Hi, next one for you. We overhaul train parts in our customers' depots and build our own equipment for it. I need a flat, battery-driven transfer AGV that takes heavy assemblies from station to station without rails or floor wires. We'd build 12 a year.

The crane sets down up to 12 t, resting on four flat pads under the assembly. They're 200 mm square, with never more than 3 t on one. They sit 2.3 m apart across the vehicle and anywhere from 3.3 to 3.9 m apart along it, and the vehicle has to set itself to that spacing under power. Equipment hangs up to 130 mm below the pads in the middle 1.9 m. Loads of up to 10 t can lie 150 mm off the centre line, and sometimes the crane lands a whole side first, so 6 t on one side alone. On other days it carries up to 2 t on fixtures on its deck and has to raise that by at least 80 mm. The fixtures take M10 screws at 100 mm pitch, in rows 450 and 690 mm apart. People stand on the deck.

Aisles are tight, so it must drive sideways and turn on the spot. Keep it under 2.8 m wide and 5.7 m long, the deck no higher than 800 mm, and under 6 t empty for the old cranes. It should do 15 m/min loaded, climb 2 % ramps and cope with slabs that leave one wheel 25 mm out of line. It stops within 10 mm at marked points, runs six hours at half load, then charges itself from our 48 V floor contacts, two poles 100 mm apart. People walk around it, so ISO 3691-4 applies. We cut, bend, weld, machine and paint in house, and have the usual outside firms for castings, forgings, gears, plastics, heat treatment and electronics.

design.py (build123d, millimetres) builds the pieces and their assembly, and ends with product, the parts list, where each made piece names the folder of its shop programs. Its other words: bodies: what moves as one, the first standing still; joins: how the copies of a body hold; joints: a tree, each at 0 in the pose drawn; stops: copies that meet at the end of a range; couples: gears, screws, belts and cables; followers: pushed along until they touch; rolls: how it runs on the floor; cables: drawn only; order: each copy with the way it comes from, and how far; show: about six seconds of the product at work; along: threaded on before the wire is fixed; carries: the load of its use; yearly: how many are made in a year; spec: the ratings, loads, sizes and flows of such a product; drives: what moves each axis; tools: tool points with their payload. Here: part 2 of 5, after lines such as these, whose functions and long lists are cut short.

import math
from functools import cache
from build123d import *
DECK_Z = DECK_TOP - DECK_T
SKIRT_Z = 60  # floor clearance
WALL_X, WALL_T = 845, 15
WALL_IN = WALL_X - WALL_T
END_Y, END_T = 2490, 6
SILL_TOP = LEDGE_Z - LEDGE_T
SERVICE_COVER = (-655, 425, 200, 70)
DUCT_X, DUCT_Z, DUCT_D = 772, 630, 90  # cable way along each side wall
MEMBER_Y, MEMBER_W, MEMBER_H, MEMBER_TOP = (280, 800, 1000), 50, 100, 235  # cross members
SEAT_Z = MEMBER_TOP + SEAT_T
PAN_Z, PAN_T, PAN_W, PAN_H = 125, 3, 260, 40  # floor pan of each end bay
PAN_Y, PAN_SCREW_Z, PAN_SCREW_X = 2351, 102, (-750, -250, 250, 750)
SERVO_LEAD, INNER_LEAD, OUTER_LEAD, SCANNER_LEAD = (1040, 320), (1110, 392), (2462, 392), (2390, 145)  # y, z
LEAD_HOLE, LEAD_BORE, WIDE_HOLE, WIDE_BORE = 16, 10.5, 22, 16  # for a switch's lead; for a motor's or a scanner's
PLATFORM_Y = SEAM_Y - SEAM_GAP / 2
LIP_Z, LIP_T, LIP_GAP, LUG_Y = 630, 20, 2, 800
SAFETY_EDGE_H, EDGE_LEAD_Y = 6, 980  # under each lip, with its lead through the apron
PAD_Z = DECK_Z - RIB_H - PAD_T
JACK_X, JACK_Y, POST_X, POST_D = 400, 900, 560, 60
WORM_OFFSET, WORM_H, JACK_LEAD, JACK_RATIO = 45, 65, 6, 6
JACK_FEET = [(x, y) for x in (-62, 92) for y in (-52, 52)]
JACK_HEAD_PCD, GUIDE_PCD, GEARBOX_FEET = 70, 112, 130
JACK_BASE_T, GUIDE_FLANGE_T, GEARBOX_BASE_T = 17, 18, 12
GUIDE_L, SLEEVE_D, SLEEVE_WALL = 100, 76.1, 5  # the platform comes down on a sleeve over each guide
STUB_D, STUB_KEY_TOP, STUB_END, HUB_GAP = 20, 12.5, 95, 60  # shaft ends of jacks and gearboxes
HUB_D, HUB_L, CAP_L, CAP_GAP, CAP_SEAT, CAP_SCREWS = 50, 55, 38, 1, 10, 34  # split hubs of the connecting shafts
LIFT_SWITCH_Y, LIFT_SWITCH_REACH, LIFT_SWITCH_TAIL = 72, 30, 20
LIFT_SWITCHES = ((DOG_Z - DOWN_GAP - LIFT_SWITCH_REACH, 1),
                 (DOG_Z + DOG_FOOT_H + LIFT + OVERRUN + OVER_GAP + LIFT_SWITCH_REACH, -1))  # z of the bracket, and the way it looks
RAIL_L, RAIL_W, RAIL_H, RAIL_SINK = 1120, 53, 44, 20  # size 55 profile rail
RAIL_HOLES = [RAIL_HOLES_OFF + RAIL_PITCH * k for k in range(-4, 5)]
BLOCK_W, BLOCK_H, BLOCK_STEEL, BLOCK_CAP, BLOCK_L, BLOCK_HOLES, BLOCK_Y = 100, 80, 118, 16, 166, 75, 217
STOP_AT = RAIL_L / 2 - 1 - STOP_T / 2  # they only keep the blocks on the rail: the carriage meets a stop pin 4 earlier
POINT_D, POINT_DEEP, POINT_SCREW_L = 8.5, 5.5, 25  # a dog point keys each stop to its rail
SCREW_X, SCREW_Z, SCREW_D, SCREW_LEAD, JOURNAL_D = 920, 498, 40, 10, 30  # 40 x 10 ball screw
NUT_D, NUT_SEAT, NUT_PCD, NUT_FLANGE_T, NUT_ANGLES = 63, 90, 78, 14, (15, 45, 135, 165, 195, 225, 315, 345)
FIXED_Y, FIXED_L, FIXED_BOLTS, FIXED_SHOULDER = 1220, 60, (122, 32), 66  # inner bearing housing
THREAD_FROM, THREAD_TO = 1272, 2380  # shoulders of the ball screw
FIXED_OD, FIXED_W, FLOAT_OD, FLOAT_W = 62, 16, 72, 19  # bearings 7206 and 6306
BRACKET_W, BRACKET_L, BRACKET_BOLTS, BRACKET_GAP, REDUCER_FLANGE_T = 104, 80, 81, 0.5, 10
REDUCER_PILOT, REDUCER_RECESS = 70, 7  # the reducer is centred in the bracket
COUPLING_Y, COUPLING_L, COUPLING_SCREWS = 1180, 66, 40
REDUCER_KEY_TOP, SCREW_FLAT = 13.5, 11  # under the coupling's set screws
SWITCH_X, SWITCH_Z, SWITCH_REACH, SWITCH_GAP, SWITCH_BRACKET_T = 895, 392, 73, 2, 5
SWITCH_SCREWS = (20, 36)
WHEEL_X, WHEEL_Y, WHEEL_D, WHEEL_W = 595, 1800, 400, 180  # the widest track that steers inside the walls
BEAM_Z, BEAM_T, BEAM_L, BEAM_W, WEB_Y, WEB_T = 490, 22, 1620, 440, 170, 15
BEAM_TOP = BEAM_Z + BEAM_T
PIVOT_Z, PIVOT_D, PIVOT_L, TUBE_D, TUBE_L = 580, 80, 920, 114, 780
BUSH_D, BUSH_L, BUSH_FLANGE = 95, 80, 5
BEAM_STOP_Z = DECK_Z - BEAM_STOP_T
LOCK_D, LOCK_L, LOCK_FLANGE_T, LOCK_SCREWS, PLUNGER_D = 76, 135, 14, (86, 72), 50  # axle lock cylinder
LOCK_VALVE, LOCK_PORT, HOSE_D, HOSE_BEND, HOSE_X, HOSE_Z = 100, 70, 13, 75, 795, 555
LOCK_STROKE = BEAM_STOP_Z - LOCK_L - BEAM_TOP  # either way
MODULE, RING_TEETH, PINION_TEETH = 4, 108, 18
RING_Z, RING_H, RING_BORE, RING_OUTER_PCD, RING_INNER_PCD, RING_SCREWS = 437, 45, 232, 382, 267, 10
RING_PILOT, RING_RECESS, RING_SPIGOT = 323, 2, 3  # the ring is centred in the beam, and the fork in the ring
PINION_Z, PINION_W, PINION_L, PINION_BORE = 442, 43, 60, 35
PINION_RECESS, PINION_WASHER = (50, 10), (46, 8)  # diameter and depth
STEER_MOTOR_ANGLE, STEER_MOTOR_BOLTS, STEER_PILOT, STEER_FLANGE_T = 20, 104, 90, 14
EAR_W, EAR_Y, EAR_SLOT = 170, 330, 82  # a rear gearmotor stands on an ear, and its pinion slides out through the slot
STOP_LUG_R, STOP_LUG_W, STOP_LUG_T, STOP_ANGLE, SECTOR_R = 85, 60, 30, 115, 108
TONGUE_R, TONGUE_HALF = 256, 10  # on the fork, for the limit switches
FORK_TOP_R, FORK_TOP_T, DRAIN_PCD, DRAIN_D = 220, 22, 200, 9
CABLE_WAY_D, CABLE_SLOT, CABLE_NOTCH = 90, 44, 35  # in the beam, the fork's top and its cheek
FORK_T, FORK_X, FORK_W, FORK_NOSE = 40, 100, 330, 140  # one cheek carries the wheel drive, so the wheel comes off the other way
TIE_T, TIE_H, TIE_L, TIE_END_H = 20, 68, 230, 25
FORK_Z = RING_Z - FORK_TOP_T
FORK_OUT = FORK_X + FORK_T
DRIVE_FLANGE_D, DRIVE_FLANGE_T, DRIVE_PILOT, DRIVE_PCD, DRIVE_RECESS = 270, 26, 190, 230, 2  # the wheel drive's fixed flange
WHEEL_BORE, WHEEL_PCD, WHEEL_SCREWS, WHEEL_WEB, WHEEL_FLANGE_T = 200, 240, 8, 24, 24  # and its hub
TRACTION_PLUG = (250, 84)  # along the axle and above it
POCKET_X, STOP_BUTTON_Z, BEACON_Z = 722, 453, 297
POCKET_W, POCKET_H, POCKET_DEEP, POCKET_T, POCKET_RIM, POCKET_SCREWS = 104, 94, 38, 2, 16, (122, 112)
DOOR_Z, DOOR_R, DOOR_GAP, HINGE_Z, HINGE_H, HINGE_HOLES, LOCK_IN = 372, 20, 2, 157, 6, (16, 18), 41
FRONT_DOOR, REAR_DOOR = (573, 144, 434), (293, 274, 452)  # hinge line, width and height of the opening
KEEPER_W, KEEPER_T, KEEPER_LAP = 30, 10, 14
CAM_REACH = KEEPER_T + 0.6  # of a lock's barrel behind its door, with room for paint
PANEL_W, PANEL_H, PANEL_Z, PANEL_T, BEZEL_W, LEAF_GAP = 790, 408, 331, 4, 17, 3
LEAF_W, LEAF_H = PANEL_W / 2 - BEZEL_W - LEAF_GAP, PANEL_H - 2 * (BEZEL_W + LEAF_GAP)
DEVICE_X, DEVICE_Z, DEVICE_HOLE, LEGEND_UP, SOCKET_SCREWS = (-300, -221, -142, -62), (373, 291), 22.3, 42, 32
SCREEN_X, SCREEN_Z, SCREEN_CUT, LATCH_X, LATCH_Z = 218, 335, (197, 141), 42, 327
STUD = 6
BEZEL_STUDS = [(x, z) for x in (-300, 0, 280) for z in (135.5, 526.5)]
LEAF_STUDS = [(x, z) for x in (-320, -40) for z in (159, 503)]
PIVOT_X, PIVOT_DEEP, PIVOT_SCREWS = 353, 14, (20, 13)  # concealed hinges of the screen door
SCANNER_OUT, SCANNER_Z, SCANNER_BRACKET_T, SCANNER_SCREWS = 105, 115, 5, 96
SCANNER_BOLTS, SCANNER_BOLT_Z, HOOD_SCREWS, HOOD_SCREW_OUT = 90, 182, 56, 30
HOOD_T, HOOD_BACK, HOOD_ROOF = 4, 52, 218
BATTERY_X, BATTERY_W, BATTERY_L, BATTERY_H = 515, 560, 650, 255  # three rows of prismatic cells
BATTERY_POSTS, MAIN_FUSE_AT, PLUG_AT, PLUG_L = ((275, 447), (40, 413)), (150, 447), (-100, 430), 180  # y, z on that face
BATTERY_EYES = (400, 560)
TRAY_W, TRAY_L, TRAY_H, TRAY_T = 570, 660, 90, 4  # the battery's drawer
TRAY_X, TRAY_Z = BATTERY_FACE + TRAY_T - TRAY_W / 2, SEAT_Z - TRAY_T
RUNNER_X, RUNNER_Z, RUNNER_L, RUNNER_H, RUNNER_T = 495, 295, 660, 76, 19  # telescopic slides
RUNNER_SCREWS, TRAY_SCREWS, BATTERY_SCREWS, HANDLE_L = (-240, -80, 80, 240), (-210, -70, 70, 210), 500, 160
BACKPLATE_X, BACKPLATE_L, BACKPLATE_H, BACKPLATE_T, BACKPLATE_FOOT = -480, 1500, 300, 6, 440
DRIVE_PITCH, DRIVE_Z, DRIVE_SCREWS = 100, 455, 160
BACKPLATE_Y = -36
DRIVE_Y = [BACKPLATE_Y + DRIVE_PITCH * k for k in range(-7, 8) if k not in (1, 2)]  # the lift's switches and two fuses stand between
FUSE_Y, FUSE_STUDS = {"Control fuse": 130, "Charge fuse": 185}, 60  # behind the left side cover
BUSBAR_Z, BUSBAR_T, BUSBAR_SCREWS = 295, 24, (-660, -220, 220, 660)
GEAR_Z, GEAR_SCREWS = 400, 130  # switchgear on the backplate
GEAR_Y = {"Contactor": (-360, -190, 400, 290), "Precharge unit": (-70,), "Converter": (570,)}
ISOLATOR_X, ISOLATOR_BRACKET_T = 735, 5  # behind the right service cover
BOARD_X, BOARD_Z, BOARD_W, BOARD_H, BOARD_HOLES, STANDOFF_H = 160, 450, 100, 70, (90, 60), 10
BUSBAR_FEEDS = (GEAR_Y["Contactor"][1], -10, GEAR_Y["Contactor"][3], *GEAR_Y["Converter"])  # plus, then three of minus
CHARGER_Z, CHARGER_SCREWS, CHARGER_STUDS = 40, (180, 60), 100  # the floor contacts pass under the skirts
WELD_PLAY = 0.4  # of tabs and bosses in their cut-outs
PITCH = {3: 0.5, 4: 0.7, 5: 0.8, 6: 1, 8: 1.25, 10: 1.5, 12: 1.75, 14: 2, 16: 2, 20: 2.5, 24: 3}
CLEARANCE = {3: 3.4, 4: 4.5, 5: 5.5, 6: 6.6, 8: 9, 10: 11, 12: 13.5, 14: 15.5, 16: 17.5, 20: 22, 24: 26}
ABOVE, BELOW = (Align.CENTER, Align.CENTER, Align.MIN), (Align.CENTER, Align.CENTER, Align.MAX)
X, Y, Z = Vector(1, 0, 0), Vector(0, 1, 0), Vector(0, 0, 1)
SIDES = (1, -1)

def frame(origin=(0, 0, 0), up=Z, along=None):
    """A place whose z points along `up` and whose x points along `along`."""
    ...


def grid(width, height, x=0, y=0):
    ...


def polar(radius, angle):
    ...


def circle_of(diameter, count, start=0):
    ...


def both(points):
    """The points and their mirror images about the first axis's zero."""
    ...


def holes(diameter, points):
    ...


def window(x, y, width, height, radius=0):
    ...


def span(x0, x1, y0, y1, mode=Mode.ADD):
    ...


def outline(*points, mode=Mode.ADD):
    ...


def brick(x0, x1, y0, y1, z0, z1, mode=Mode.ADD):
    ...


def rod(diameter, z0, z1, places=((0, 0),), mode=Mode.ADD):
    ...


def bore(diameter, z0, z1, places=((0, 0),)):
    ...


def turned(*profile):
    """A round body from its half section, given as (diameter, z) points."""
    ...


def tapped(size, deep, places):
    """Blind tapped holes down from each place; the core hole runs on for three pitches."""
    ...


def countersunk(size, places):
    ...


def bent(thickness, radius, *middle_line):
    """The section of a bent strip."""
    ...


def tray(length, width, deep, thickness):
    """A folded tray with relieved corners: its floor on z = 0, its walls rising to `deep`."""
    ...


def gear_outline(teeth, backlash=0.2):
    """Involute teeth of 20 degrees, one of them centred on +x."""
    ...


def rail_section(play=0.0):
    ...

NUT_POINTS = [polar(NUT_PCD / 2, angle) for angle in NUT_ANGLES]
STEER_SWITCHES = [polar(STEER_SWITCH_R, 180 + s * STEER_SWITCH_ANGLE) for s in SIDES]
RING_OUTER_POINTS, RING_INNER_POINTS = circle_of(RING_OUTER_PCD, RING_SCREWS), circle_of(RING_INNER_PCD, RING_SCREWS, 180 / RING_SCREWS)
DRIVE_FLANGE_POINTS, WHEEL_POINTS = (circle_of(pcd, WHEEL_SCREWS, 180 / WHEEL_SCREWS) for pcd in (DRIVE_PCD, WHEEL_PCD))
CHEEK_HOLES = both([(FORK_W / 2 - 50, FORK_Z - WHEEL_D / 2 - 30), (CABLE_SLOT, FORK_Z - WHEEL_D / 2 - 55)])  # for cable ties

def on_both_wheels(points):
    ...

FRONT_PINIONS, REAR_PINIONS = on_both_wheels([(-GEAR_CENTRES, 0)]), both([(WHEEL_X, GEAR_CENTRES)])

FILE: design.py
FRONT_MOTOR_POINTS = [(x + u, y + v) for x, y in FRONT_PINIONS for u, v in circle_of(STEER_MOTOR_BOLTS * math.sqrt(2), 4, 45 + STEER_MOTOR_ANGLE)]
REAR_MOTOR_POINTS = [point for centre in REAR_PINIONS for point in grid(STEER_MOTOR_BOLTS, STEER_MOTOR_BOLTS, *centre)]


def beam_sketch():
    # the fork's stop lug swings in a sector and meets its flanks
    flank = STOP_ANGLE + math.degrees(math.atan2(STOP_LUG_W / 2, STOP_LUG_R - STOP_LUG_T / 2))
    with BuildSketch() as blank:
        Rectangle(BEAM_L, BEAM_W)
        chamfer(blank.vertices(), 25)
        with BuildSketch(mode=Mode.PRIVATE) as sector:
            Circle(SECTOR_R)
            outline((0, 0), polar(400, flank), polar(400, -flank), mode=Mode.SUBTRACT)
            Circle(CABLE_WAY_D / 2)
        with Locations(Pos(WHEEL_X, 0), Pos(-WHEEL_X, 0) * Rot(0, 0, 180)):
            add(sector.sketch, mode=Mode.SUBTRACT)
        window(0, 0, 260, 280, 50)
        holes(CLEARANCE[12], on_both_wheels(RING_INNER_POINTS))
        holes(12, on_both_wheels(STEER_SWITCHES))  # M12 x 1
    return blank.sketch


@cache
def make_beam_plate():
    with BuildPart() as plate:
        with BuildSketch():
            add(beam_sketch())
            holes(STEER_PILOT, FRONT_PINIONS)
            holes(10, FRONT_MOTOR_POINTS)
        extrude(amount=BEAM_T)
        bore(RING_PILOT + 0.1, 0, RING_RECESS, on_both_wheels([(0, 0)]))
    return plate.part


@cache
def make_rear_beam_plate(pilot=STEER_PILOT):
    with BuildPart() as plate:
        with BuildSketch():
            add(beam_sketch())
            for x, y in REAR_PINIONS:
                with Locations((x, BEAM_W / 2)):
                    RectangleRounded(EAR_W, 2 * EAR_Y - BEAM_W, 15)
                span(x - EAR_SLOT / 2, x + EAR_SLOT / 2, y, EAR_Y, Mode.SUBTRACT)
            holes(CLEARANCE[12], on_both_wheels(RING_INNER_POINTS))
            holes(pilot, REAR_PINIONS)
            holes(10, REAR_MOTOR_POINTS)
        extrude(amount=BEAM_T)
        bore(RING_PILOT + 0.1, 0, RING_RECESS, on_both_wheels([(0, 0)]))
    return plate.part


@cache
def make_beam_web():
    half = ((BEAM_L / 2 - 20, BEAM_TOP), (BEAM_L / 2 - 20, BEAM_TOP + 25), (120, DECK_Z - 12))
    with BuildPart() as web:
        with BuildSketch():
            outline(*half, *[(-x, z) for x, z in half[::-1]])
            holes(TUBE_D + WELD_PLAY, [(0, PIVOT_Z)])
        extrude(amount=WEB_T / 2, both=True)
    return web.part


@cache
def make_pivot_tube():
    end = TUBE_L / 2
    half = ((TUBE_D - 24, end - BUSH_L - 2), (BUSH_D, end - BUSH_L - 2), (BUSH_D, end - 1), (BUSH_D + 2, end), (TUBE_D, end))
    with BuildPart() as tube:
        add(turned(*half, *[(d, -z) for d, z in half[::-1]]))
        bore(6, 0, TUBE_D, [frame(up=Y)])  # grease reaches both bushes from here
    return tube.part


@cache
def make_pivot_bush():
    tight, wide = BUSH_D + 0.09, PIVOT_D + 0.12  # pressing closes the bore by 0.07
    with BuildPart() as bush:
        add(turned((wide + 2, BUSH_FLANGE), (TUBE_D - 2, BUSH_FLANGE), (TUBE_D - 2, 0), (tight, 0), (tight, 2 - BUSH_L),
                   (tight - 1.5, -BUSH_L), (wide + 2, -BUSH_L), (wide, 1 - BUSH_L), (wide, BUSH_FLANGE - 1)))
    return bush.part


@cache
def make_pivot_shaft():
    end, running = PIVOT_L / 2, PIVOT_D - 0.08
    with BuildPart() as shaft:
        add(turned((0, -end), (running - 4, -end), (running, 4 - end), (running, end - 4), (running - 4, end), (0, end)))
        tapped(20, 35, [frame((0, 0, end)), frame((0, 0, -end), -Z)])  # for the end washers, or a puller
    return shaft.part


@cache
def make_fork_top():
    with BuildPart() as top:
        with BuildSketch():
            Circle(TONGUE_R)
            outline((0, 0), *[polar(2 * TONGUE_R, s * TONGUE_HALF) for s in SIDES], mode=Mode.INTERSECT)
            Circle(FORK_TOP_R)
            holes(CLEARANCE[12], RING_OUTER_POINTS)
        extrude(amount=FORK_TOP_T)
        rod(RING_PILOT, 0, FORK_TOP_T + RING_SPIGOT)
        with BuildSketch():
            SlotCenterPoint((FORK_OUT / 2 - 5, 0), (0, 0), CABLE_SLOT)
            with Locations(*circle_of(DRAIN_PCD, 4, 45)):
                Circle(DRAIN_D / 2)
        extrude(amount=FORK_TOP_T + RING_SPIGOT, mode=Mode.SUBTRACT)
    return top.part


@cache
def make_fork_cheek():
    top, side = FORK_Z - WHEEL_D / 2, FORK_W / 2
    shoulder = top - TIE_H - 10
    lean = math.degrees(math.atan2(shoulder, side) - math.acos(FORK_NOSE / math.hypot(shoulder, side)))
    half = (polar(FORK_NOSE, lean), (side, shoulder), (side, top))
    with BuildPart() as cheek:
        with BuildSketch():
            Circle(FORK_NOSE)
            outline(*half, *[(-x, y) for x, y in half[::-1]])
            window(0, top, CABLE_SLOT, 2 * CABLE_NOTCH, 12)
            holes(DRIVE_PILOT, [(0, 0)])
            holes(CLEARANCE[16], DRIVE_FLANGE_POINTS)
            holes(DRAIN_D, CHEEK_HOLES)
        extrude(amount=FORK_T)
        bore(DRIVE_FLANGE_D + 1, 0, DRIVE_RECESS)
    return cheek.part


@cache
def make_fork_tie():
    with BuildPart() as tie:
        with BuildSketch() as plate:
            outline((0, 0), (-TIE_L, 0), (-TIE_L, -TIE_END_H), (-TIE_L / 2, -TIE_H), (0, -TIE_H))
            chamfer(plate.vertices().sort_by_distance((0, 0, 0))[0], 14)  # clears the cheek's weld
        extrude(amount=TIE_T / 2, both=True)
    return tie.part


@cache
def make_stop_lug():
    with BuildPart() as lug:
        with BuildSketch():
            span(-STOP_LUG_W / 2, STOP_LUG_W / 2, RING_Z + RING_SPIGOT, BEAM_TOP - 2)
        extrude(amount=STOP_LUG_T / 2, both=True)
    return lug.part


PINION_HUB = ((58, PINION_W), (54, PINION_W + 2), (54, PINION_L))
PINION_INSIDE = ((PINION_RECESS[0], 0), (PINION_RECESS[0], PINION_RECESS[1] - 1), (PINION_RECESS[0] - 2, PINION_RECESS[1]),
                 (PINION_BORE, PINION_RECESS[1]), (PINION_BORE, PINION_L - 1), (PINION_BORE + 2, PINION_L))
PINION_KEYWAY = (PINION_BORE / 2 + 3.3, 10, 0.6)  # DIN 6885: floor from the axis, width, corner radius


@cache
def make_steering_pinion():
    with BuildPart() as pinion:
        with BuildSketch() as teeth:
            add(gear_outline(PINION_TEETH))
            fillet(teeth.vertices().group_by(lambda corner: round(Vector(corner).length, 1))[0], 0.5 * MODULE)
        extrude(amount=PINION_W, dir=Z)
        add(turned((0, PINION_W), *PINION_HUB, (0, PINION_L)))
        add(turned((0, 0), *PINION_INSIDE, (0, PINION_L)), mode=Mode.SUBTRACT)
        with BuildSketch(), Locations((PINION_KEYWAY[0] / 2, 0)):
            RectangleRounded(*PINION_KEYWAY)
        extrude(amount=PINION_L, mode=Mode.SUBTRACT)
    return pinion.part


@cache
def make_pinion_washer():
    with BuildPart() as washer:  # with its screw it clamps the pinion against the shaft's shoulder
        rod(PINION_WASHER[0], -PINION_WASHER[1], 0)
        countersunk(12, [(0, 0)])
    return washer.part


# ---------------------------------------------------------------- end walls, doors and panel
POCKET_POINTS = both([(POCKET_X, STOP_BUTTON_Z), (POCKET_X, BEACON_Z)])
LEAF_TOP, LEAF_BOTTOM = PANEL_Z + LEAF_H / 2, PANEL_Z - LEAF_H / 2


def end_wall_sketch(door):
    hinge, width, height = door
    with BuildSketch() as wall:
        span(-WALL_X, WALL_X, SKIRT_Z, DECK_Z)
        for x, z in POCKET_POINTS:
            window(x, z, POCKET_W + 8, POCKET_H + 8, 2)
            holes(4, grid(*POCKET_SCREWS, x, z))
        for side in SIDES:
            window(side * (hinge - width / 2), DOOR_Z, width, height, DOOR_R)
        holes(5, both([(hinge + HINGE_HOLES[0], DOOR_Z + s * HINGE_Z + t * HINGE_HOLES[1]) for s in SIDES for t in SIDES]))
    return wall.sketch


@cache
def make_front_wall():
    with BuildPart() as wall:
        with BuildSketch():
            add(end_wall_sketch(FRONT_DOOR))
            window(0, PANEL_Z, 2 * LEAF_W - 50, LEAF_H - 50, 10)  # behind the control panel
            span(PIVOT_X - 28, PIVOT_X + 28, LEAF_BOTTOM - LEAF_GAP, LEAF_TOP + LEAF_GAP, Mode.SUBTRACT)
            holes(CLEARANCE[STUD], BEZEL_STUDS + LEAF_STUDS)
            holes(4, grid(PIVOT_SCREWS[0], LEAF_H + 2 * PIVOT_SCREWS[1], PIVOT_X, PANEL_Z))
        extrude(amount=-END_T)
    return wall.part


@cache
def make_rear_wall():
    with BuildPart() as wall:
        extrude(end_wall_sketch(REAR_DOOR), amount=-END_T)
    return wall.part


def lock_hole():
    with BuildSketch() as hole:  # 19 x 16 cam lock
        Circle(19.3 / 2)
        Rectangle(20, 16.3, mode=Mode.INTERSECT)
    return hole.sketch


def door_leaf(door):
    _, width, height = door
    with BuildPart() as leaf:
        with BuildSketch():
            with Locations((width / 2, 0)):
                RectangleRounded(width - 2 * DOOR_GAP, height - 2 * DOOR_GAP, DOOR_R - DOOR_GAP)
            holes(5, [(HINGE_HOLES[0], s * HINGE_Z + t * HINGE_HOLES[1]) for s in SIDES for t in SIDES])
            with Locations((width - LOCK_IN, 0)):
                add(lock_hole(), mode=Mode.SUBTRACT)
        extrude(amount=-END_T)
    return leaf.part


@cache
def make_front_door():
    return door_leaf(FRONT_DOOR)


@cache
def make_rear_door():
    return door_leaf(REAR_DOOR)


@cache
def make_door_keeper():
    with BuildPart() as keeper:
        with BuildSketch():
            RectangleRounded(KEEPER_W, 60, 3)
        extrude(amount=-KEEPER_T)
    return keeper.part


@cache
def make_bezel():
    with BuildPart() as bezel:
        with BuildSketch():
            RectangleRounded(PANEL_W, PANEL_H, 3)
            window(0, 0, PANEL_W - 2 * BEZEL_W, PANEL_H - 2 * BEZEL_W)
        extrude(amount=PANEL_T)
    return bezel.part


@cache
def make_button_panel():
    with BuildPart() as panel:
        with BuildSketch():
            span(-LEAF_W, -LEAF_GAP / 2, LEAF_BOTTOM, LEAF_TOP)
            holes(DEVICE_HOLE, [(x, z) for x in DEVICE_X for z in DEVICE_Z])
            holes(3, grid(SOCKET_SCREWS, SOCKET_SCREWS, DEVICE_X[2], DEVICE_Z[1]))
        extrude(amount=PANEL_T)
    return panel.part


@cache
def make_screen_door():
    with BuildPart() as door:
        with BuildSketch():
            span(LEAF_GAP / 2, LEAF_W, LEAF_BOTTOM, LEAF_TOP)
            window(SCREEN_X, SCREEN_Z, *SCREEN_CUT)  # 7 inch touch panel
            with Locations((LATCH_X, LATCH_Z)):
                add(lock_hole(), mode=Mode.SUBTRACT)
        extrude(amount=PANEL_T)
    return door.part


@cache
def make_pocket_flange():
    with BuildPart() as flange:
        with BuildSketch():
            RectangleRounded(POCKET_W + 2 * POCKET_RIM, POCKET_H + 2 * POCKET_RIM, 4)
            window(0, 0, POCKET_W, POCKET_H)
            holes(CLEARANCE[4], grid(*POCKET_SCREWS))
        extrude(amount=POCKET_T)
    return flange.part


@cache
def make_pocket_tray():
    with BuildPart() as pocket:
        add(tray(POCKET_W + 2 * POCKET_T, POCKET_H + 2 * POCKET_T, POCKET_DEEP, POCKET_T))
        bore(DEVICE_HOLE, 0, POCKET_T)
    return pocket.part


@cache
def make_scanner_bracket():
    t = SCANNER_BRACKET_T
    with BuildPart() as bracket:
        with BuildSketch(Plane.XZ):
            add(bent(t, t, (t / 2, SILL_TOP - 10), (t / 2, SCANNER_Z - t / 2), (SCANNER_OUT + 35, SCANNER_Z - t / 2)))
        extrude(amount=62.5, both=True)
        fillet(bracket.edges().filter_by(Axis.Z).group_by(Axis.X)[-1], 15)
        bore(CLEARANCE[8], 0, t, [frame((0, s * SCANNER_BOLTS / 2, SCANNER_BOLT_Z), X) for s in SIDES])
        bore(WIDE_HOLE, 0, t, [frame((0, 0, SCANNER_LEAD[1]), X)])
        bore(5, SCANNER_Z - t, SCANNER_Z, [(SCANNER_OUT, s * SCANNER_SCREWS / 2) for s in SIDES])
        bore(5, SCANNER_Z - t, SCANNER_Z, [(HOOD_SCREW_OUT, s * HOOD_SCREWS / 2) for s in SIDES])
    return bracket.part


@cache
def make_scanner_hood():
    t, back, roof = HOOD_T, HOOD_BACK, HOOD_ROOF
    with BuildPart() as hood:
        with BuildSketch(Plane.XZ):
            add(bent(t, t, (HOOD_SCREW_OUT - 10, SCANNER_Z + t / 2), (back, SCANNER_Z + t / 2), (back, roof), (152, roof)))
        extrude(amount=41.5, both=True)
        fillet(hood.edges().filter_by(Axis.Z).group_by(Axis.X)[-1], 12)
        bore(CLEARANCE[5], SCANNER_Z, SCANNER_Z + t, [(HOOD_SCREW_OUT, s * HOOD_SCREWS / 2) for s in SIDES])
        bore(WIDE_HOLE, back - t, back + t, [frame((0, 0, SCANNER_LEAD[1]), X)])
    return hood.part


@cache
def make_bay_pan():
    length, level = 2 * WALL_IN - 8, PAN_Z - PAN_SCREW_Z
    with BuildPart() as pan:
        add(tray(length, PAN_W, PAN_H, PAN_T))
        bore(CLEARANCE[6] + 1, 0, PAN_W, [frame((x, 0, level), Y) for x in PAN_SCREW_X])
        bore(CLEARANCE[6], 0, PAN_T, grid(*CHARGER_SCREWS))
        bore(24, 0, PAN_T, both([(CHARGER_STUDS / 2, 0)]))
        bore(8, 0, PAN_T, both([(x, y) for x in range(140, 201, 20) for y in range(-60, 61, 20)]))  # for sound and air
    return pan.part


GEAR_POINTS = [(y, GEAR_Z + s * GEAR_SCREWS / 2) for places in GEAR_Y.values() for y in places for s in SIDES]
DRIVE_POINTS = [(y, DRIVE_Z + s * DRIVE_SCREWS / 2) for y in DRIVE_Y for s in SIDES]
FUSE_POINTS = [(y, DRIVE_Z + s * GEAR_SCREWS / 2) for y in FUSE_Y.values() for s in SIDES]


@cache
def make_backplate():
    t, foot = BACKPLATE_T, -BACKPLATE_X - BACKPLATE_FOOT
    with BuildPart() as plate:
        with BuildSketch(Plane.YZ.offset(BACKPLATE_Y)):
            add(bent(t, t, (SEAT_Z + BACKPLATE_H, t / 2), (SEAT_Z + t / 2, t / 2), (SEAT_Z + t / 2, foot + 18)))
        extrude(amount=BACKPLATE_L / 2, both=True)
        bore(5, 0, t, DRIVE_POINTS + GEAR_POINTS + FUSE_POINTS + [(BACKPLATE_Y + y, BUSBAR_Z) for y in BUSBAR_SCREWS])
        bore(26, 0, t, [(y, BUSBAR_Z) for y in BUSBAR_FEEDS] + [(y, DRIVE_Z + s * FUSE_STUDS / 2) for y in FUSE_Y.values() for s in SIDES])
        bore(5, 0, t, [(LIFT_SWITCH_Y, z + way * along) for z, way in LIFT_SWITCHES for along in SWITCH_SCREWS])
        bore(CLEARANCE[10], 0, t, [frame((s * MEMBER_Y[0], SEAT_Z, foot), Y) for s in SIDES])
    return plate.part


@cache
def make_battery_tray():
    level, front = RUNNER_Z - TRAY_Z, TRAY_W / 2 - TRAY_T
    with BuildPart() as drawer:
        add(tray(TRAY_W, TRAY_L, TRAY_H, TRAY_T))
        bore(CLEARANCE[10], front, TRAY_W, [frame((0, s * BATTERY_SCREWS / 2, level), X) for s in SIDES])
        seats = [frame((RUNNER_X - TRAY_X + x, s * (TRAY_L / 2 - TRAY_T), level), -s * Y) for x in TRAY_SCREWS for s in SIDES]
        with Locations(*seats, *[frame((front, s * HANDLE_L / 2, level), -X) for s in SIDES]):
            CounterSinkHole(CLEARANCE[6] / 2, 1.12 * 6 + 0.1, 2 * TRAY_T, 90)
    return drawer.part


@cache
def make_isolator_bracket():
    t, side = ISOLATOR_BRACKET_T, SERVICE_COVER[2] / 2 + 20
    high = WALL_IN - ISOLATOR_X + t
    with BuildPart() as bracket:
        with BuildSketch(Plane.XZ):
            add(bent(t, 8, (-side, high), (-side, t / 2), (side, t / 2), (side, high)))
        extrude(amount=55, both=True)
        bore(5, 0, t, both([(GEAR_SCREWS / 2, 0)]))
    return bracket.part


@cache
def make_distribution_board():
    with BuildPart() as board:
        with BuildSketch():
            Rectangle(BOARD_W, BOARD_H)
            holes(3.2, grid(*BOARD_HOLES))
        extrude(amount=1.6)
    return board.part


# ---------------------------------------------------------------- standard parts
CAP_HEAD = {3: (5.5, 2.5), 4: (7, 3), 5: (8.5, 4), 6: (10, 5), 8: (13, 6), 10: (16, 8), 12: (18, 10), 14: (21, 12),
            16: (24, 14), 20: (30, 17)}  # head and key
HEX_HEAD = {12: (18, 7.5)}  # flats and height
SMALL_KEY = {3: 2, 4: 2.5, 5: 3, 6: 4, 8: 5, 10: 6, 12: 8}


def hexagon(flats, z0, z1, mode=Mode.ADD):
    with BuildSketch(Plane.XY.offset(z0)) as section:
        RegularPolygon(flats / 2, 6, major_radius=False)
    extrude(section.sketch, amount=z1 - z0, mode=mode)


def square(width, corner, z0, z1, plane=Plane.XY, mode=Mode.ADD):
    with BuildSketch(plane.offset(z0)) as section:
        Rectangle(width, width)
        chamfer(section.vertices(), corner)
    extrude(section.sketch, amount=z1 - z0, mode=mode)


@cache
def make_screw(standard, size, length):
    shank = ((0, -length), (size - PITCH[size], -length), (size, PITCH[size] / 2 - length))
    with BuildPart() as screw:
        if standard == "ISO4762":
            head, key = CAP_HEAD[size]
            add(turned(*shank, (size, 0), (head, 0), (head, 0.9 * size), (head - 0.2 * size, size), (0, size)))
            hexagon(key, 0.45 * size, size, Mode.SUBTRACT)
        elif standard == "ISO4017":
            add(turned(*shank, (size, 0), (0, 0)))
            hexagon(HEX_HEAD[size][0], 0, HEX_HEAD[size][1])
        elif standard == "ISO10642":
            add(turned(*shank, (size, -0.62 * size), (2.24 * size, 0), (0, 0)))
            hexagon(SMALL_KEY[size], -0.44 * size, 0, Mode.SUBTRACT)
        elif standard == "ISO7380":
            add(turned(*shank, (size, 0), (1.9 * size, 0), (1.9 * size, 0.08 * size), (1.6 * size, 0.3 * size), (0.8 * size, 0.55 * size),
                       (0, 0.55 * size)))
            hexagon(SMALL_KEY[size], 0.2 * size, size, Mode.SUBTRACT)
        else:
            add(turned(*shank, (size, 0), (0, 0)))
            hexagon(size / 2, -0.4 * min(size, length), 0, Mode.SUBTRACT)
    return screw.part


@cache
def make_dog_screw():
    with BuildPart() as screw:  # ISO 4028 M12
        add(turned((0, -POINT_SCREW_L), (POINT_D, -POINT_SCREW_L), (POINT_D, 6 - POINT_SCREW_L), (12, 6 - POINT_SCREW_L), (12, 0), (0, 0)))
        hexagon(6, -8, 0, Mode.SUBTRACT)
    return screw.part


@cache
def make_nut(size, flats, high):
    with BuildPart() as nut:
        hexagon(flats, 0, high)
        bore(size, 0, high)
    return nut.part


@cache
def make_ring(inside, outside, high):
    with BuildPart() as ring:
        rod(outside, 0, high)
        bore(inside, 0, high)
    return ring.part


@cache
def make_pin(diameter, length, lead):
    with BuildPart() as pin:
        rod(diameter, 0, length)
        chamfer(pin.edges().filter_by(GeomType.CIRCLE), lead)
    return pin.part


@cache
def make_weld_stud():
    with BuildPart() as stud:
        rod(STUD, -16, 0)
    return stud.part


@cache
def make_eye_bolt():
    with BuildPart() as bolt:
        add(turned((0, -36), (20.4, -36), (24, -34.2), (24, 0), (50, 0), (50, 8), (49, 8), (11, 18), (0, 18)))
        with Locations(Location((0, 0, 45), (90, 0, 0))):
            Torus(35, 10)
        hexagon(14, 10, 30, Mode.SUBTRACT)
    return bolt.part


@cache
def make_grommet(hole, inside, panel):
    face = panel / 2
    with BuildPart() as grommet:  # a flange in front, a barb behind
        add(turned((inside, face + 3), (hole + 8, face + 3), (hole + 8, face), (hole, face), (hole, -face), (hole + 1.6, -face),
                   (hole - 1, -face - 3), (inside, -face - 3)))
    return grommet.part


@cache
def make_limit_switch(reach=SWITCH_REACH, tail=42):
    with BuildPart() as switch:
        add(turned((0, -tail), (7, -tail), (10, 15 - tail), (12, 15 - tail), (12, reach - 0.5), (11, reach), (0, reach)))
        hexagon(17, -4, 0)  # its lock nut
    return switch.part

# ---------------------------------------------------------------- bought parts of the arm slides
@cache
def make_rail():
    with BuildPart() as rail:
        with BuildSketch(Plane.YZ):
            outline(*rail_section())
        extrude(amount=RAIL_L / 2, both=True)
        with Locations(*[(x, 0, RAIL_H) for x in RAIL_HOLES]):
            CounterBoreHole(8, 11.5, RAIL_SINK)
        bore(POINT_D + 0.2, RAIL_H - POINT_DEEP, RAIL_H, both([(STOP_AT, 0)]))
    return rail.part


@cache
def make_rail_plugs():
    with BuildPart() as plugs:
        rod(23, RAIL_H - 5, RAIL_H, [(x, 0) for x in RAIL_HOLES])
    return plugs.part


NIPPLE_Z = BLOCK_H - 8


def block_section(inset):
    with BuildSketch(Plane.YZ) as section:
        span(inset - BLOCK_W / 2, BLOCK_W / 2 - inset, 13, BLOCK_H - inset)
        chamfer(section.vertices().group_by(Axis.Y)[-1], 2)
        outline(*rail_section(0.05), mode=Mode.SUBTRACT)
    return section.sketch


@cache
def make_guide_block():
    with BuildPart() as block:
        extrude(block_section(0), amount=BLOCK_STEEL / 2, both=True)
        bore(12, BLOCK_H - 19, BLOCK_H, grid(BLOCK_HOLES, BLOCK_HOLES))
    return block.part


@cache
def make_block_caps():
    with BuildPart() as caps:
        extrude(block_section(1), amount=BLOCK_STEEL / 2 + BLOCK_CAP, both=True)
        Box(BLOCK_STEEL, 2 * BLOCK_W, 2 * BLOCK_H, mode=Mode.SUBTRACT)
        ports = [frame((x, y, z), y / abs(y) * Y) for x, y in grid(BLOCK_STEEL + BLOCK_CAP, BLOCK_W) for z in (30, NIPPLE_Z - 8)]
        bore(5, -4, 0, ports)  # blind side ports for grease
    return caps.part


@cache
def make_block_wipers():
    with BuildPart() as wipers:
        extrude(block_section(1.5), amount=BLOCK_L / 2, both=True)
        Box(BLOCK_STEEL + 2 * BLOCK_CAP, 2 * BLOCK_W, 2 * BLOCK_H, mode=Mode.SUBTRACT)
        bore(6, -7, 0, [frame((BLOCK_L / 2, 0, NIPPLE_Z), X)])
    return wipers.part


@cache
def make_grease_nipple():
    with BuildPart() as nipple:
        hexagon(8, 0, 4)
        rod(6, -6, 0)
        add(turned((0, 4), (4.5, 4), (4.5, 7), (6.5, 8.5), (6.5, 10), (4, 12), (0, 12)))
    return nipple.part


LOCK_NUT_Y = THREAD_FROM - 2 * FIXED_W
CLIP_Y = THREAD_TO + FLOAT_W


@cache
def make_ball_screw():
    drive_end, groove = FIXED_Y + 2, JOURNAL_D - 1.4
    with BuildPart() as screw:
        add(turned((0, COUPLING_Y + 4), (24, COUPLING_Y + 4), (25, COUPLING_Y + 4.5), (25, drive_end), (JOURNAL_D, drive_end),
                   (JOURNAL_D, THREAD_FROM), (SCREW_D - 2, THREAD_FROM), (SCREW_D, THREAD_FROM + 1), (SCREW_D, THREAD_TO - 1),
                   (SCREW_D - 2, THREAD_TO), (JOURNAL_D, THREAD_TO), (JOURNAL_D, CLIP_Y), (groove, CLIP_Y), (groove, CLIP_Y + 1.6),
                   (JOURNAL_D, CLIP_Y + 1.6), (JOURNAL_D, CLIP_Y + 5), (JOURNAL_D - 2, CLIP_Y + 6), (0, CLIP_Y + 6)))
        brick(SCREW_FLAT, SCREW_D, -10, 10, COUPLING_Y, COUPLING_Y + COUPLING_L / 2, Mode.SUBTRACT)
    return screw.part


@cache
def make_ball_nut():
    with BuildPart() as nut:
        rod(93, 0, NUT_FLANGE_T)
        Box(93, 70, 3 * NUT_FLANGE_T, mode=Mode.INTERSECT)
        add(turned((0, 0), (NUT_D - 0.04, 0), (NUT_D - 0.04, -78), (NUT_D - 2, -79), (0, -79)))
        bore(SCREW_D + 0.1, -79, NUT_FLANGE_T)
        bore(52, NUT_FLANGE_T - 2, NUT_FLANGE_T)
        bore(CLEARANCE[8], 0, NUT_FLANGE_T, NUT_POINTS)
    return nut.part


def raceway(inside, outside, wide, play):
    """The line between the two rings of a ball bearing; the balls go with the inner ring."""
    land, crown = inside + 0.35 * (outside - inside) + play, inside + 0.75 * (outside - inside) + play
    return (land, 0), (land, 0.25 * wide - play / 2), (crown, 0.4 * wide - play / 2), (crown, 0.6 * wide + play / 2), \
        (land, 0.75 * wide + play / 2), (land, wide)


@cache
def make_inner_ring(inside, outside, wide):
    with BuildPart() as ring:
        add(turned((inside, 0), *raceway(inside, outside, wide, 0), (inside, wide)))
    return ring.part


@cache
def make_outer_ring(inside, outside, wide):
    with BuildPart() as ring:
        add(turned((outside - 2, 0), *raceway(inside, outside, wide, 0.06), (outside - 2, wide), (outside, wide - 1), (outside, 1)))
    return ring.part


@cache
def make_circlip():
    with BuildPart() as clip:  # DIN 471 30 x 1.5
        with BuildSketch():
            with Locations((-0.7, 0)):
                Circle(17.2)
            with Locations((16.5, 4.2), (16.5, -4.2)):
                Circle(3)
                Circle(1, mode=Mode.SUBTRACT)
            Circle((JOURNAL_D - 1.4) / 2, mode=Mode.SUBTRACT)
            window(17, 0, 10, 2.4)
        extrude(amount=1.5)
    return clip.part


@cache
def make_lock_nut():
    with BuildPart() as nut:  # KM 6
        add(turned((JOURNAL_D, 0), (38, 0), (45, 2), (45, 7), (JOURNAL_D, 7)))
        with PolarLocations(22.5, 4):
            Box(4, 5, 20, mode=Mode.SUBTRACT)
    return nut.part


@cache
def make_coupling():
    end = COUPLING_L / 2
    with BuildPart() as coupling:
        add(turned((22, -end), (56, -end), (56, -9), (54, -9), (54, 9), (56, 9), (56, end), (25, end), (25, 3), (0, 3), (0, -3), (22, -3)))
        brick(0, REDUCER_KEY_TOP + 0.3, -3, 3, -end, -3, Mode.SUBTRACT)
        bore(8, 0, 28, [frame((0, 0, s * COUPLING_SCREWS / 2), X) for s in SIDES])
    return coupling.part


@cache
def make_reducer_flange():
    with BuildPart() as flange:
        square(BRACKET_W, 4, -REDUCER_FLANGE_T, 0)
        rod(REDUCER_PILOT - 0.04, 0, 5)
        bore(22.1, -REDUCER_FLANGE_T, 5)
        bore(CLEARANCE[8], -REDUCER_FLANGE_T, 0, grid(BRACKET_BOLTS, BRACKET_BOLTS))
    return flange.part


SERVO_BANDS = ((-92, -80), (-216, -204))


@cache
def make_slide_servo():
    with BuildPart() as servo:
        rod(90, -62, -REDUCER_FLANGE_T)
        square(90, 20, -80, -62)
        square(78, 12, -216, -80)
        square(80, 12, -204, -92)
        square(80, 18, -240, -216)
        brick(-54, 0, -13, 13, -195, -165)  # its plug, underneath
        bore(22.1, -40, 0)
    return servo.part


@cache
def make_servo_bands():
    with BuildPart() as bands:
        for z0, z1 in SERVO_BANDS:
            square(81, 11, z0, z1)
            square(78, 12, z0, z1, mode=Mode.SUBTRACT)
    return bands.part


@cache
def make_reducer_shaft():
    with BuildPart() as shaft:
        add(turned((0, -39.9), (22, -39.9), (22, 35.5), (21, 36), (0, 36)))
        brick(0, REDUCER_KEY_TOP, -2.99, 2.99, 8, 34)  # its key
    return shaft.part


# ---------------------------------------------------------------- bought parts of the lift
JACK_WHEEL_D, JACK_SCREW_D = 69, 30
LIFT_PLUG = (80, WORM_H + 218)  # from the motor's axis, and above its seat


@cache
def make_jack_housing():
    worm = [frame((WORM_OFFSET, 0, WORM_H), Y)]
    with BuildPart() as housing:
        with BuildSketch():
            with Locations((15, 0)):
                RectangleRounded(190, 140, 14)
            holes(CLEARANCE[12], JACK_FEET)
        extrude(amount=JACK_BASE_T)
        add(turned((0, -70), (48, -70), (48, 0), (116, 0), (116, 112), (70, 120), (60, 150), (0, 150)))
        rod(70, 5 - HUB_GAP, HUB_GAP - 5, worm)
        bore(JACK_SCREW_D + 0.1, -66, 150)
        bore(JACK_WHEEL_D + 0.1, WORM_H - 15.05, WORM_H + 15.05)
        bore(STUB_D + 0.1, -STUB_END, STUB_END, worm)
    return housing.part


@cache
def make_jack_screw():
    top = PAD_Z - SEAT_Z
    with BuildPart() as screw:
        add(turned((0, -60), (JACK_SCREW_D, -60), (JACK_SCREW_D, top - 40), (46, top - 40), (46, top - 15), (90, top - 15), (90, top), (0, top)))
        bore(10, top - 15, top, circle_of(JACK_HEAD_PCD, 4, 45))
    return screw.part


@cache
def make_stub_shaft(start):
    with BuildPart() as shaft:
        rod(STUB_D, start, STUB_END)
        chamfer(shaft.edges().filter_by(GeomType.CIRCLE), 0.5)
        for side in SIDES if start < 0 else (1,):  # its keys
            brick(0, STUB_KEY_TOP, -2.99, 2.99, side * (HUB_GAP + 3), side * (STUB_END - 3))
    return shaft.part


def gearbox_case():
    side = 2 * HUB_GAP - 10
    with BuildPart() as case:
        with BuildSketch():
            RectangleRounded(GEARBOX_FEET + 30, GEARBOX_FEET + 30, 12)
            holes(CLEARANCE[10], grid(GEARBOX_FEET, GEARBOX_FEET))
        extrude(amount=GEARBOX_BASE_T)
        square(side, 10, GEARBOX_BASE_T, WORM_H + side / 2)
        bore(STUB_D + 0.1, -STUB_END, STUB_END, [frame((0, 0, WORM_H), Y)])
    return case.part


@cache
def make_bevel_gearbox():
    with BuildPart() as box:
        add(gearbox_case())
        bore(STUB_D + 0.1, 0, STUB_END, [frame((0, 0, WORM_H), X)])
    return box.part


@cache
def make_lift_servo():
    with BuildPart() as servo:  # its motor stands upright, so the unit passes through the motor hatch
        add(gearbox_case())
        rod(90, WORM_H + 50, WORM_H + 90)
        square(126, 18, WORM_H + 90, WORM_H + 265)
        rod(104, WORM_H + 265, WORM_H + 295)
        brick(-LIFT_PLUG[0], 0, -18, 18, LIFT_PLUG[1] - 18, LIFT_PLUG[1] + 18)
    return servo.part


def cap_screws(length):
    return [(s * CAP_SCREWS / 2, z) for z in (CAP_L / 2, length - CAP_L / 2) for s in SIDES]


@cache
def make_connecting_shaft(length):
    """Its x points down: the keyways lie in the lower halves of its hubs, and the upper halves are caps."""
    with BuildPart() as shaft:
        add(turned((STUB_D, 0), (HUB_D, 0), (HUB_D, HUB_L), (36, HUB_L), (36, length - HUB_L), (HUB_D, length - HUB_L), (HUB_D, length),
                   (STUB_D, length), (STUB_D, length - CAP_L), (0, length - CAP_L), (0, CAP_L), (STUB_D, CAP_L)))
        for z0, z1 in ((0, CAP_L), (length - CAP_L, length)):
            brick(0, STUB_KEY_TOP + 0.3, -3, 3, z0, z1, Mode.SUBTRACT)
            brick(-HUB_D, 0, -HUB_D, HUB_D, z0, z1, Mode.SUBTRACT)
        bore(6, 0, HUB_D, [frame((0, y, z), X) for y, z in cap_screws(length)])
    return shaft.part


@cache
def make_hub_cap():
    screws = [frame((0, y, z), -X) for y, z in cap_screws(CAP_L)[:2]]
    with BuildPart() as cap:
        rod(HUB_D, 0, CAP_L - 0.5)
        bore(STUB_D, 0, CAP_L)
        brick(-CAP_GAP, HUB_D, -HUB_D, HUB_D, 0, CAP_L, Mode.SUBTRACT)
        bore(CLEARANCE[6], 0, HUB_D, screws)
        bore(11, CAP_SEAT, HUB_D, screws)
    return cap.part


@cache
def make_guide_bush():
    wide, spigot = POST_D + 0.1, SLEEVE_D - 2 * SLEEVE_WALL - 0.6  # short and free enough for the post to lean 1.3 in 1000
    with BuildPart() as bush:
        add(turned((wide, 0), (134, 0), (134, GUIDE_FLANGE_T), (90, GUIDE_FLANGE_T), (90, GUIDE_L), (spigot, GUIDE_L), (spigot, GUIDE_L + 6),
                   (wide + 2, GUIDE_L + 6), (wide, GUIDE_L + 5)))
        bore(CLEARANCE[10], 0, GUIDE_FLANGE_T, circle_of(GUIDE_PCD, 4))
    return bush.part


@cache
def make_safety_edge():
    with BuildPart() as edge:
        Box(2 * PLATFORM_Y, LIP_T, SAFETY_EDGE_H, align=ABOVE)
    return edge.part


# ---------------------------------------------------------------- bought parts of the wheel units
RING_INNER_H = BEAM_Z + RING_RECESS - RING_Z


def ring_race(play):
    return (RING_PILOT + play, 20 - play), (RING_PILOT + 13 + play, 27), (RING_PILOT + play, 34 + play)


@cache
def make_slewing_gear():
    with BuildPart() as ring:
        extrude(gear_outline(RING_TEETH), amount=RING_H, dir=Z)
        add(turned((0, 0), (RING_PILOT + 0.1, 0), *ring_race(0.1), (RING_PILOT + 0.1, RING_H), (0, RING_H)), mode=Mode.SUBTRACT)
        bore(12, 0, 26, RING_OUTER_POINTS)
    return ring.part


@cache
def make_slewing_race():
    with BuildPart() as ring:
        add(turned((RING_BORE, 9), (RING_PILOT, 9), *ring_race(0), (RING_PILOT, RING_INNER_H), (RING_BORE, RING_INNER_H)))
        bore(12, RING_INNER_H - 26, RING_INNER_H, RING_INNER_POINTS)
    return ring.part


@cache
def make_steering_servo():
    axis = Plane((0, 0, 65), x_dir=Y, z_dir=X)
    with BuildPart() as servo:
        square(STEER_MOTOR_BOLTS + 26, 8, 0, STEER_FLANGE_T)
        add(turned((0, -5), (STEER_PILOT - 0.04, -5), (STEER_PILOT - 0.04, 0), (108, 0), (108, 104), (96, 112), (0, 112)))
        rod(88, 0, 170, [Location(axis)])
        square(80, 12, 170, 340, axis)
        brick(285, 315, -15, 15, 65, 121)
        bore(PINION_BORE + 10.1, -5, 20)
        bore(CLEARANCE[10], 0, STEER_FLANGE_T, grid(STEER_MOTOR_BOLTS, STEER_MOTOR_BOLTS))
    return servo.part


STEER_SHOULDER, STEER_SHAFT_END = PINION_Z + PINION_L - BEAM_TOP, PINION_Z + PINION_RECESS[1] + 0.5 - BEAM_TOP


@cache
def make_steering_shaft():
    end = STEER_SHAFT_END
    with BuildPart() as shaft:
        add(turned((0, end), (PINION_BORE - 2, end), (PINION_BORE, end + 1), (PINION_BORE, STEER_SHOULDER), (PINION_BORE + 10, STEER_SHOULDER),
                   (PINION_BORE + 10, 19.9), (0, 19.9)))
        with BuildSketch(Plane.XY.offset(end + 2)), Locations((PINION_BORE / 2 - 1, 0)):
            RectangleRounded(8, 9.98, 0.6)  # its key
        extrude(amount=45)
        bore(12, end, end + 28)
    return shaft.part


TREAD_IN = WHEEL_D - 60


@cache
def make_wheel_centre():
    edge, web = WHEEL_W / 2, WHEEL_WEB / 2
    half = ((WHEEL_BORE, web - 1), (WHEEL_BORE + 2, web), (TREAD_IN - 44, web), (TREAD_IN - 24, edge), (TREAD_IN, edge))
    with BuildPart() as centre:
        add(turned(*half, *[(d, -z) for d, z in half[::-1]]))
        bore(CLEARANCE[16], -web, web, WHEEL_POINTS)
    return centre.part


@cache
def make_wheel_tread():
    with BuildPart() as tread:
        rod(WHEEL_D, -WHEEL_W / 2, WHEEL_W / 2)
        fillet(tread.edges().filter_by(GeomType.CIRCLE), 8)
        bore(TREAD_IN, -WHEEL_W, WHEEL_W)
    return tread.part


DRIVE_SEAT, SPINDLE_D, SPINDLE_END = FORK_X + DRIVE_RECESS, 150, -20  # along the axle, from the wheel's middle


@cache
def make_traction_servo():
    flange, pilot, (plug, plug_top) = DRIVE_SEAT - DRIVE_FLANGE_T, DRIVE_PILOT - 0.05, TRACTION_PLUG
    with BuildPart() as servo:
        add(turned((0, SPINDLE_END), (SPINDLE_D, SPINDLE_END), (SPINDLE_D, flange), (DRIVE_FLANGE_D, flange), (DRIVE_FLANGE_D, DRIVE_SEAT),
                   (pilot, DRIVE_SEAT), (pilot, FORK_OUT - 2), (pilot - 4, FORK_OUT), (126, FORK_OUT), (126, 150), (0, 150)))
        square(130, 18, 150, 335)
        rod(108, 335, 365)
        brick(-18, 18, 0, plug_top, plug - 18, plug + 18)
        bore(16, flange, DRIVE_SEAT, DRIVE_FLANGE_POINTS)
    return servo.part


@cache
def make_wheel_hub():
    seat, pilot, inside = WHEEL_WEB / 2, WHEEL_BORE - 0.1, SPINDLE_D + 0.1
    back, end = seat + WHEEL_FLANGE_T, DRIVE_SEAT - DRIVE_FLANGE_T - 2
    with BuildPart() as hub:  # the planetary stages and the wheel's bearings lie inside it
        add(turned((0, -45), (pilot - 10, -45), (pilot, -40), (pilot, seat), (DRIVE_FLANGE_D, seat), (DRIVE_FLANGE_D, back), (210, back),
                   (210, end), (inside, end), (inside, SPINDLE_END - 0.1), (0, SPINDLE_END - 0.1)))
        bore(16, seat, back, WHEEL_POINTS)
    return hub.part


PISTON_Z, PISTON_H = -43, 10  # at mid-stroke


@cache
def make_axle_lock():
    with BuildPart() as cylinder:
        with BuildSketch():
            RectangleRounded(LOCK_SCREWS[0] + 24, LOCK_SCREWS[1] + 24, 10)
            holes(CLEARANCE[10], grid(*LOCK_SCREWS))
        extrude(amount=-LOCK_FLANGE_T)
        rod(LOCK_D, -LOCK_L, 0)
        brick(0, LOCK_VALVE, -22, 22, -90, -20)  # valve, coil and pressure sensor
        rod(22, 0, LOCK_PORT, [frame((0, 0, DUCT_Z - BEAM_STOP_Z), -X)])  # the hose's union
        bore(PLUNGER_D + 6.1, PISTON_Z - PISTON_H - LOCK_STROKE, PISTON_Z + LOCK_STROKE)
        bore(PLUNGER_D + 0.1, -LOCK_L, PISTON_Z)
    return cylinder.part


@cache
def make_lock_plunger():
    tip, under = -LOCK_L - LOCK_STROKE, PISTON_Z - PISTON_H
    with BuildPart() as plunger:
        add(turned((0, tip), (20, tip), (PLUNGER_D, tip + 2), (PLUNGER_D, under), (PLUNGER_D + 6, under), (PLUNGER_D + 6, PISTON_Z), (0, PISTON_Z)))
    return plunger.part


# ---------------------------------------------------------------- bought parts of the ends
def hinge_leaf(side):
    with BuildPart() as leaf:
        with BuildSketch() as blank:
            span(side * (HINGE_H + 0.5), side * 25, -30, 30)
            fillet(blank.vertices().group_by(Axis.X)[-1 if side > 0 else 0], 4)
        extrude(amount=5)
        countersunk(5, [(side * HINGE_HOLES[0], s * HINGE_HOLES[1], 5) for s in SIDES])
    return leaf.part


@cache
def make_fixed_leaf():
    pin = [frame((0, 0, HINGE_H), Y)]
    with BuildPart() as leaf:
        add(hinge_leaf(-1))
        for side in SIDES:
            rod(2 * HINGE_H - 0.6, side * 15, side * 30, pin)
            brick(-HINGE_H - 1, 0, side * 15, side * 30, 1, 5)
        rod(5, -15, 15, pin)
    return leaf.part


@cache
def make_moving_leaf():
    pin = [frame((0, 0, HINGE_H), Y)]
    with BuildPart() as leaf:
        add(hinge_leaf(1))
        rod(2 * HINGE_H - 0.6, -14.9, 14.9, pin)
        brick(0, HINGE_H + 1, -14.9, 14.9, 1, 5)
        bore(5.1, -15, 15, pin)
    return leaf.part


def lock_body(grip):
    with BuildPart() as barrel:
        rod(19, -grip, 0)
        Box(19, 16, 2 * grip, mode=Mode.INTERSECT)
    return barrel.part


@cache
def make_lock_barrel():
    with BuildPart() as barrel:
        add(lock_body(END_T + CAM_REACH))
        add(turned((0, 0), (28, 0), (28, 3), (22, 7), (0, 7)))
        bore(13.1, -20, 7)
    return barrel.part


@cache
def make_latch_plate():
    with BuildPart() as latch:
        with BuildSketch():
            RectangleRounded(38, 92, 12)
        extrude(amount=7)
        chamfer(latch.edges().group_by(Axis.Z)[-1], 2)
        with BuildSketch(Plane.XY.offset(7)):
            with Locations((0, 26), (0, -26)):
                RectangleRounded(20, 26, 6)
        extrude(amount=-1.5, mode=Mode.SUBTRACT)
        add(lock_body(PANEL_T + CAM_REACH))
        bore(13.1, -20, 7)
    return latch.part


@cache
def make_lock_plug(grip):
    with BuildPart() as plug:
        rod(13, -grip - 0.2, 7)
        brick(-1.05, 1.05, -3.8, 3.8, -9, 7, Mode.SUBTRACT)
        with BuildSketch(Plane.XY.offset(-grip - 0.2)):
            Circle(8)
            with Locations((16, 0)):
                RectangleRounded(38, 16, 3)
        extrude(amount=-2)
        hexagon(8, -grip - 5.5, -grip - 2.2)
    return plug.part


@cache
def make_lock_key():
    with BuildPart() as key:
        with BuildSketch(Plane.YZ):
            span(-3.75, 3.75, -9, 14)
            with Locations((0, 22)):
                Circle(12)
            holes(5, [(0, 28)])
        extrude(amount=1, both=True)
    return key.part


@cache
def make_pivot_pin():
    pin = [frame((0, 0, -PIVOT_DEEP), Y)]
    with BuildPart() as hinge:
        brick(-16, 16, 5, 21, -END_T - 16, -END_T)
        rod(12, -1.9, 5, pin)
        rod(6, -14, 0, pin)
        bore(CLEARANCE[4], -30, 0, both([(PIVOT_SCREWS[0] / 2, PIVOT_SCREWS[1])]))
    return hinge.part


@cache
def make_pivot_eye():
    with BuildPart() as eye:
        brick(-8, 8, -14, -2, -PIVOT_DEEP - 8, 0)
        bore(6.1, -14, 0, [frame((0, 0, -PIVOT_DEEP), Y)])
    return eye.part


@cache
def make_operator_barrel(collar):
    with BuildPart() as barrel:  # for a 22.3 panel hole
        add(turned((0, -14), (22, -14), (22, 0), (collar, 0), (collar, 9), (collar - 3, 11), (0, 11)))
    return barrel.part


@cache
def make_contact_block():
    with BuildPart() as block:
        square(30, 3, -18, 0)
        brick(-10, 10, -19, 19, -45, -18)
        bore(22, -14, 0)
    return block.part


@cache
def make_mushroom_head():
    with BuildPart() as head:
        rod(40, 20, 39)
        fillet(head.edges().group_by(Axis.Z)[-1], 9)
        rod(20, 11, 20)
    return head.part


@cache
def make_lens(high):
    with BuildPart() as lens:
        rod(25, 11, 11 + high)
        fillet(lens.edges().group_by(Axis.Z)[-1], high / 2)
    return lens.part


@cache
def make_selector_knob():
    with BuildPart() as knob:
        rod(25, 11, 16)
        with BuildSketch(Plane.XY.offset(16)):
            RectangleRounded(8, 24, 3)
        extrude(amount=14)
    return knob.part


@cache
def make_beacon_lens():
    ribs = [p for z in (24, 32, 40, 48) for p in ((56, z), (53, z + 2), (56, z + 4))]
    with BuildPart() as lens:
        add(turned((0, 11), (56, 11), *ribs, (56, 56), (50, 63), (36, 66), (0, 67)))
    return lens.part


@cache
def make_service_socket():
    with BuildPart() as socket:
        add(turned((0, -22), (22, -22), (22, 0), (26, 0), (26, 2), (18, 2), (18, 8), (13, 8), (13, 0), (0, 0)))
    return socket.part


@cache
def make_pendant_socket():
    with BuildPart() as socket:
        with BuildSketch():
            RectangleRounded(SOCKET_SCREWS + 10, SOCKET_SCREWS + 10, 4)
            holes(CLEARANCE[3], grid(SOCKET_SCREWS, SOCKET_SCREWS))
        extrude(amount=3)
        add(turned((0, -22), (22, -22), (22, 0), (32, 0), (32, 12), (36, 12), (36, 26), (33, 28), (26, 28), (26, 26), (0, 26)))
    return socket.part


@cache
def make_legend_plate():
    with BuildPart() as plate:
        with BuildSketch():
            RectangleRounded(48, 22, 2)
        extrude(amount=1)
    return plate.part


SCREEN_GLASS = (158, 92)


@cache
def make_touch_panel():
    with BuildPart() as panel:
        with BuildSketch():
            RectangleRounded(226, 156, 6)
        extrude(amount=7)
        chamfer(panel.edges().group_by(Axis.Z)[-1], 2)
        Box(SCREEN_CUT[0] - 1, SCREEN_CUT[1] - 1, 39, align=BELOW)
        with Locations((0, 0, 4)):
            Box(*SCREEN_GLASS, 3, align=ABOVE, mode=Mode.SUBTRACT)
    return panel.part


@cache
def make_touch_glass():
    with BuildPart() as glass, Locations((0, 0, 4)):
        Box(*SCREEN_GLASS, 2, align=ABOVE)
    return glass.part


@cache
def make_panel_clip():
    with BuildPart() as clamp:
        with BuildSketch(Plane.XY.offset(-PANEL_T)):
            Rectangle(SCREEN_CUT[0] + 13, SCREEN_CUT[1] + 13)
            window(0, 0, SCREEN_CUT[0] - 1, SCREEN_CUT[1] - 1)
        extrude(amount=-12)
    return clamp.part


@cache
def make_scanner():
    with BuildPart() as scanner:
        with BuildSketch():
            RectangleRounded(60, 60, 8)
        extrude(amount=50)
        rod(56, 50, 54)
        add(foot_plate(40, SCANNER_SCREWS))
        brick(29, 30, -17, 17, 22, 38, Mode.SUBTRACT)  # its status display
    return scanner.part


@cache
def make_scanner_window():
    with BuildPart() as hood:
        add(turned((0, 54), (44, 54), (52, 80), (54, 80), (54, 85), (52, 86), (0, 86)))
    return hood.part


# ---------------------------------------------------------------- bought electrics
BATTERY_TAPS = {10: both([(BATTERY_SCREWS / 2, RUNNER_Z)]), 5: [(MAIN_FUSE_AT[0] + s * GEAR_SCREWS / 2, MAIN_FUSE_AT[1]) for s in SIDES]}


@cache
def make_battery():
    """Drawn from its face, which is z = 0 with y up."""
    top = SEAT_Z + BATTERY_H
    with BuildPart() as battery:
        brick(-BATTERY_L / 2, BATTERY_L / 2, SEAT_Z, top, -BATTERY_W, 0)
        chamfer(battery.edges(), 5)
        rod(30, 0, 26, BATTERY_POSTS)  # under their boots
        brick(PLUG_AT[0], PLUG_AT[0] + PLUG_L / 2, PLUG_AT[1] - 35, PLUG_AT[1] + 35, 0, 33)  # its half of the plug
        for size, points in BATTERY_TAPS.items():
            bore(size, -16, 0, points)
        bore(10, -20, 0, [frame((x, top, z - BATTERY_W / 2), Y) for z, x in grid(*BATTERY_EYES)])  # for lifting eyes
    return battery.part


@cache
def make_battery_plug():
    with BuildPart() as plug:
        brick(PLUG_AT[0] - PLUG_L / 2, PLUG_AT[0], PLUG_AT[1] - 35, PLUG_AT[1] + 35, 1, 33)
    return plug.part


def runner_section(play):
    half = ((23 + play, 0), (23 + play, 3 - play), (27 + play, 6.5), (23 + play, 10 + play), (23 + play, RUNNER_T - 6.2 + play))
    return *half, *[(-u, v) for u, v in half[::-1]]


@cache
def make_runner_channel():
    with BuildPart() as channel:
        with BuildSketch(Plane.YZ):
            span(-RUNNER_H / 2, RUNNER_H / 2, 1, RUNNER_T)
            outline(*runner_section(0.2), mode=Mode.SUBTRACT)
        extrude(amount=RUNNER_L / 2, both=True)
        bore(6, RUNNER_T - 6, RUNNER_T, [(x, 0) for x in RUNNER_SCREWS])
    return channel.part


@cache
def make_runner():
    with BuildPart() as runner:
        with BuildSketch(Plane.YZ):
            outline(*runner_section(0))
        extrude(amount=RUNNER_L / 2, both=True)
        bore(6, 0, RUNNER_T, [(x, 0) for x in TRAY_SCREWS])
    return runner.part


@cache
def make_bow_handle():
    half = HANDLE_L / 2
    with BuildPart() as handle:
        with BuildLine(Plane.XZ) as bow:
            FilletPolyline((-half, 0), (-half, 30), (half, 30), (half, 0), radius=14)
        with BuildSketch(), Locations((-half, 0)):
            Circle(6)
        sweep(path=bow.line)
        bore(6, 0, 12, both([(half, 0)]))
    return handle.part
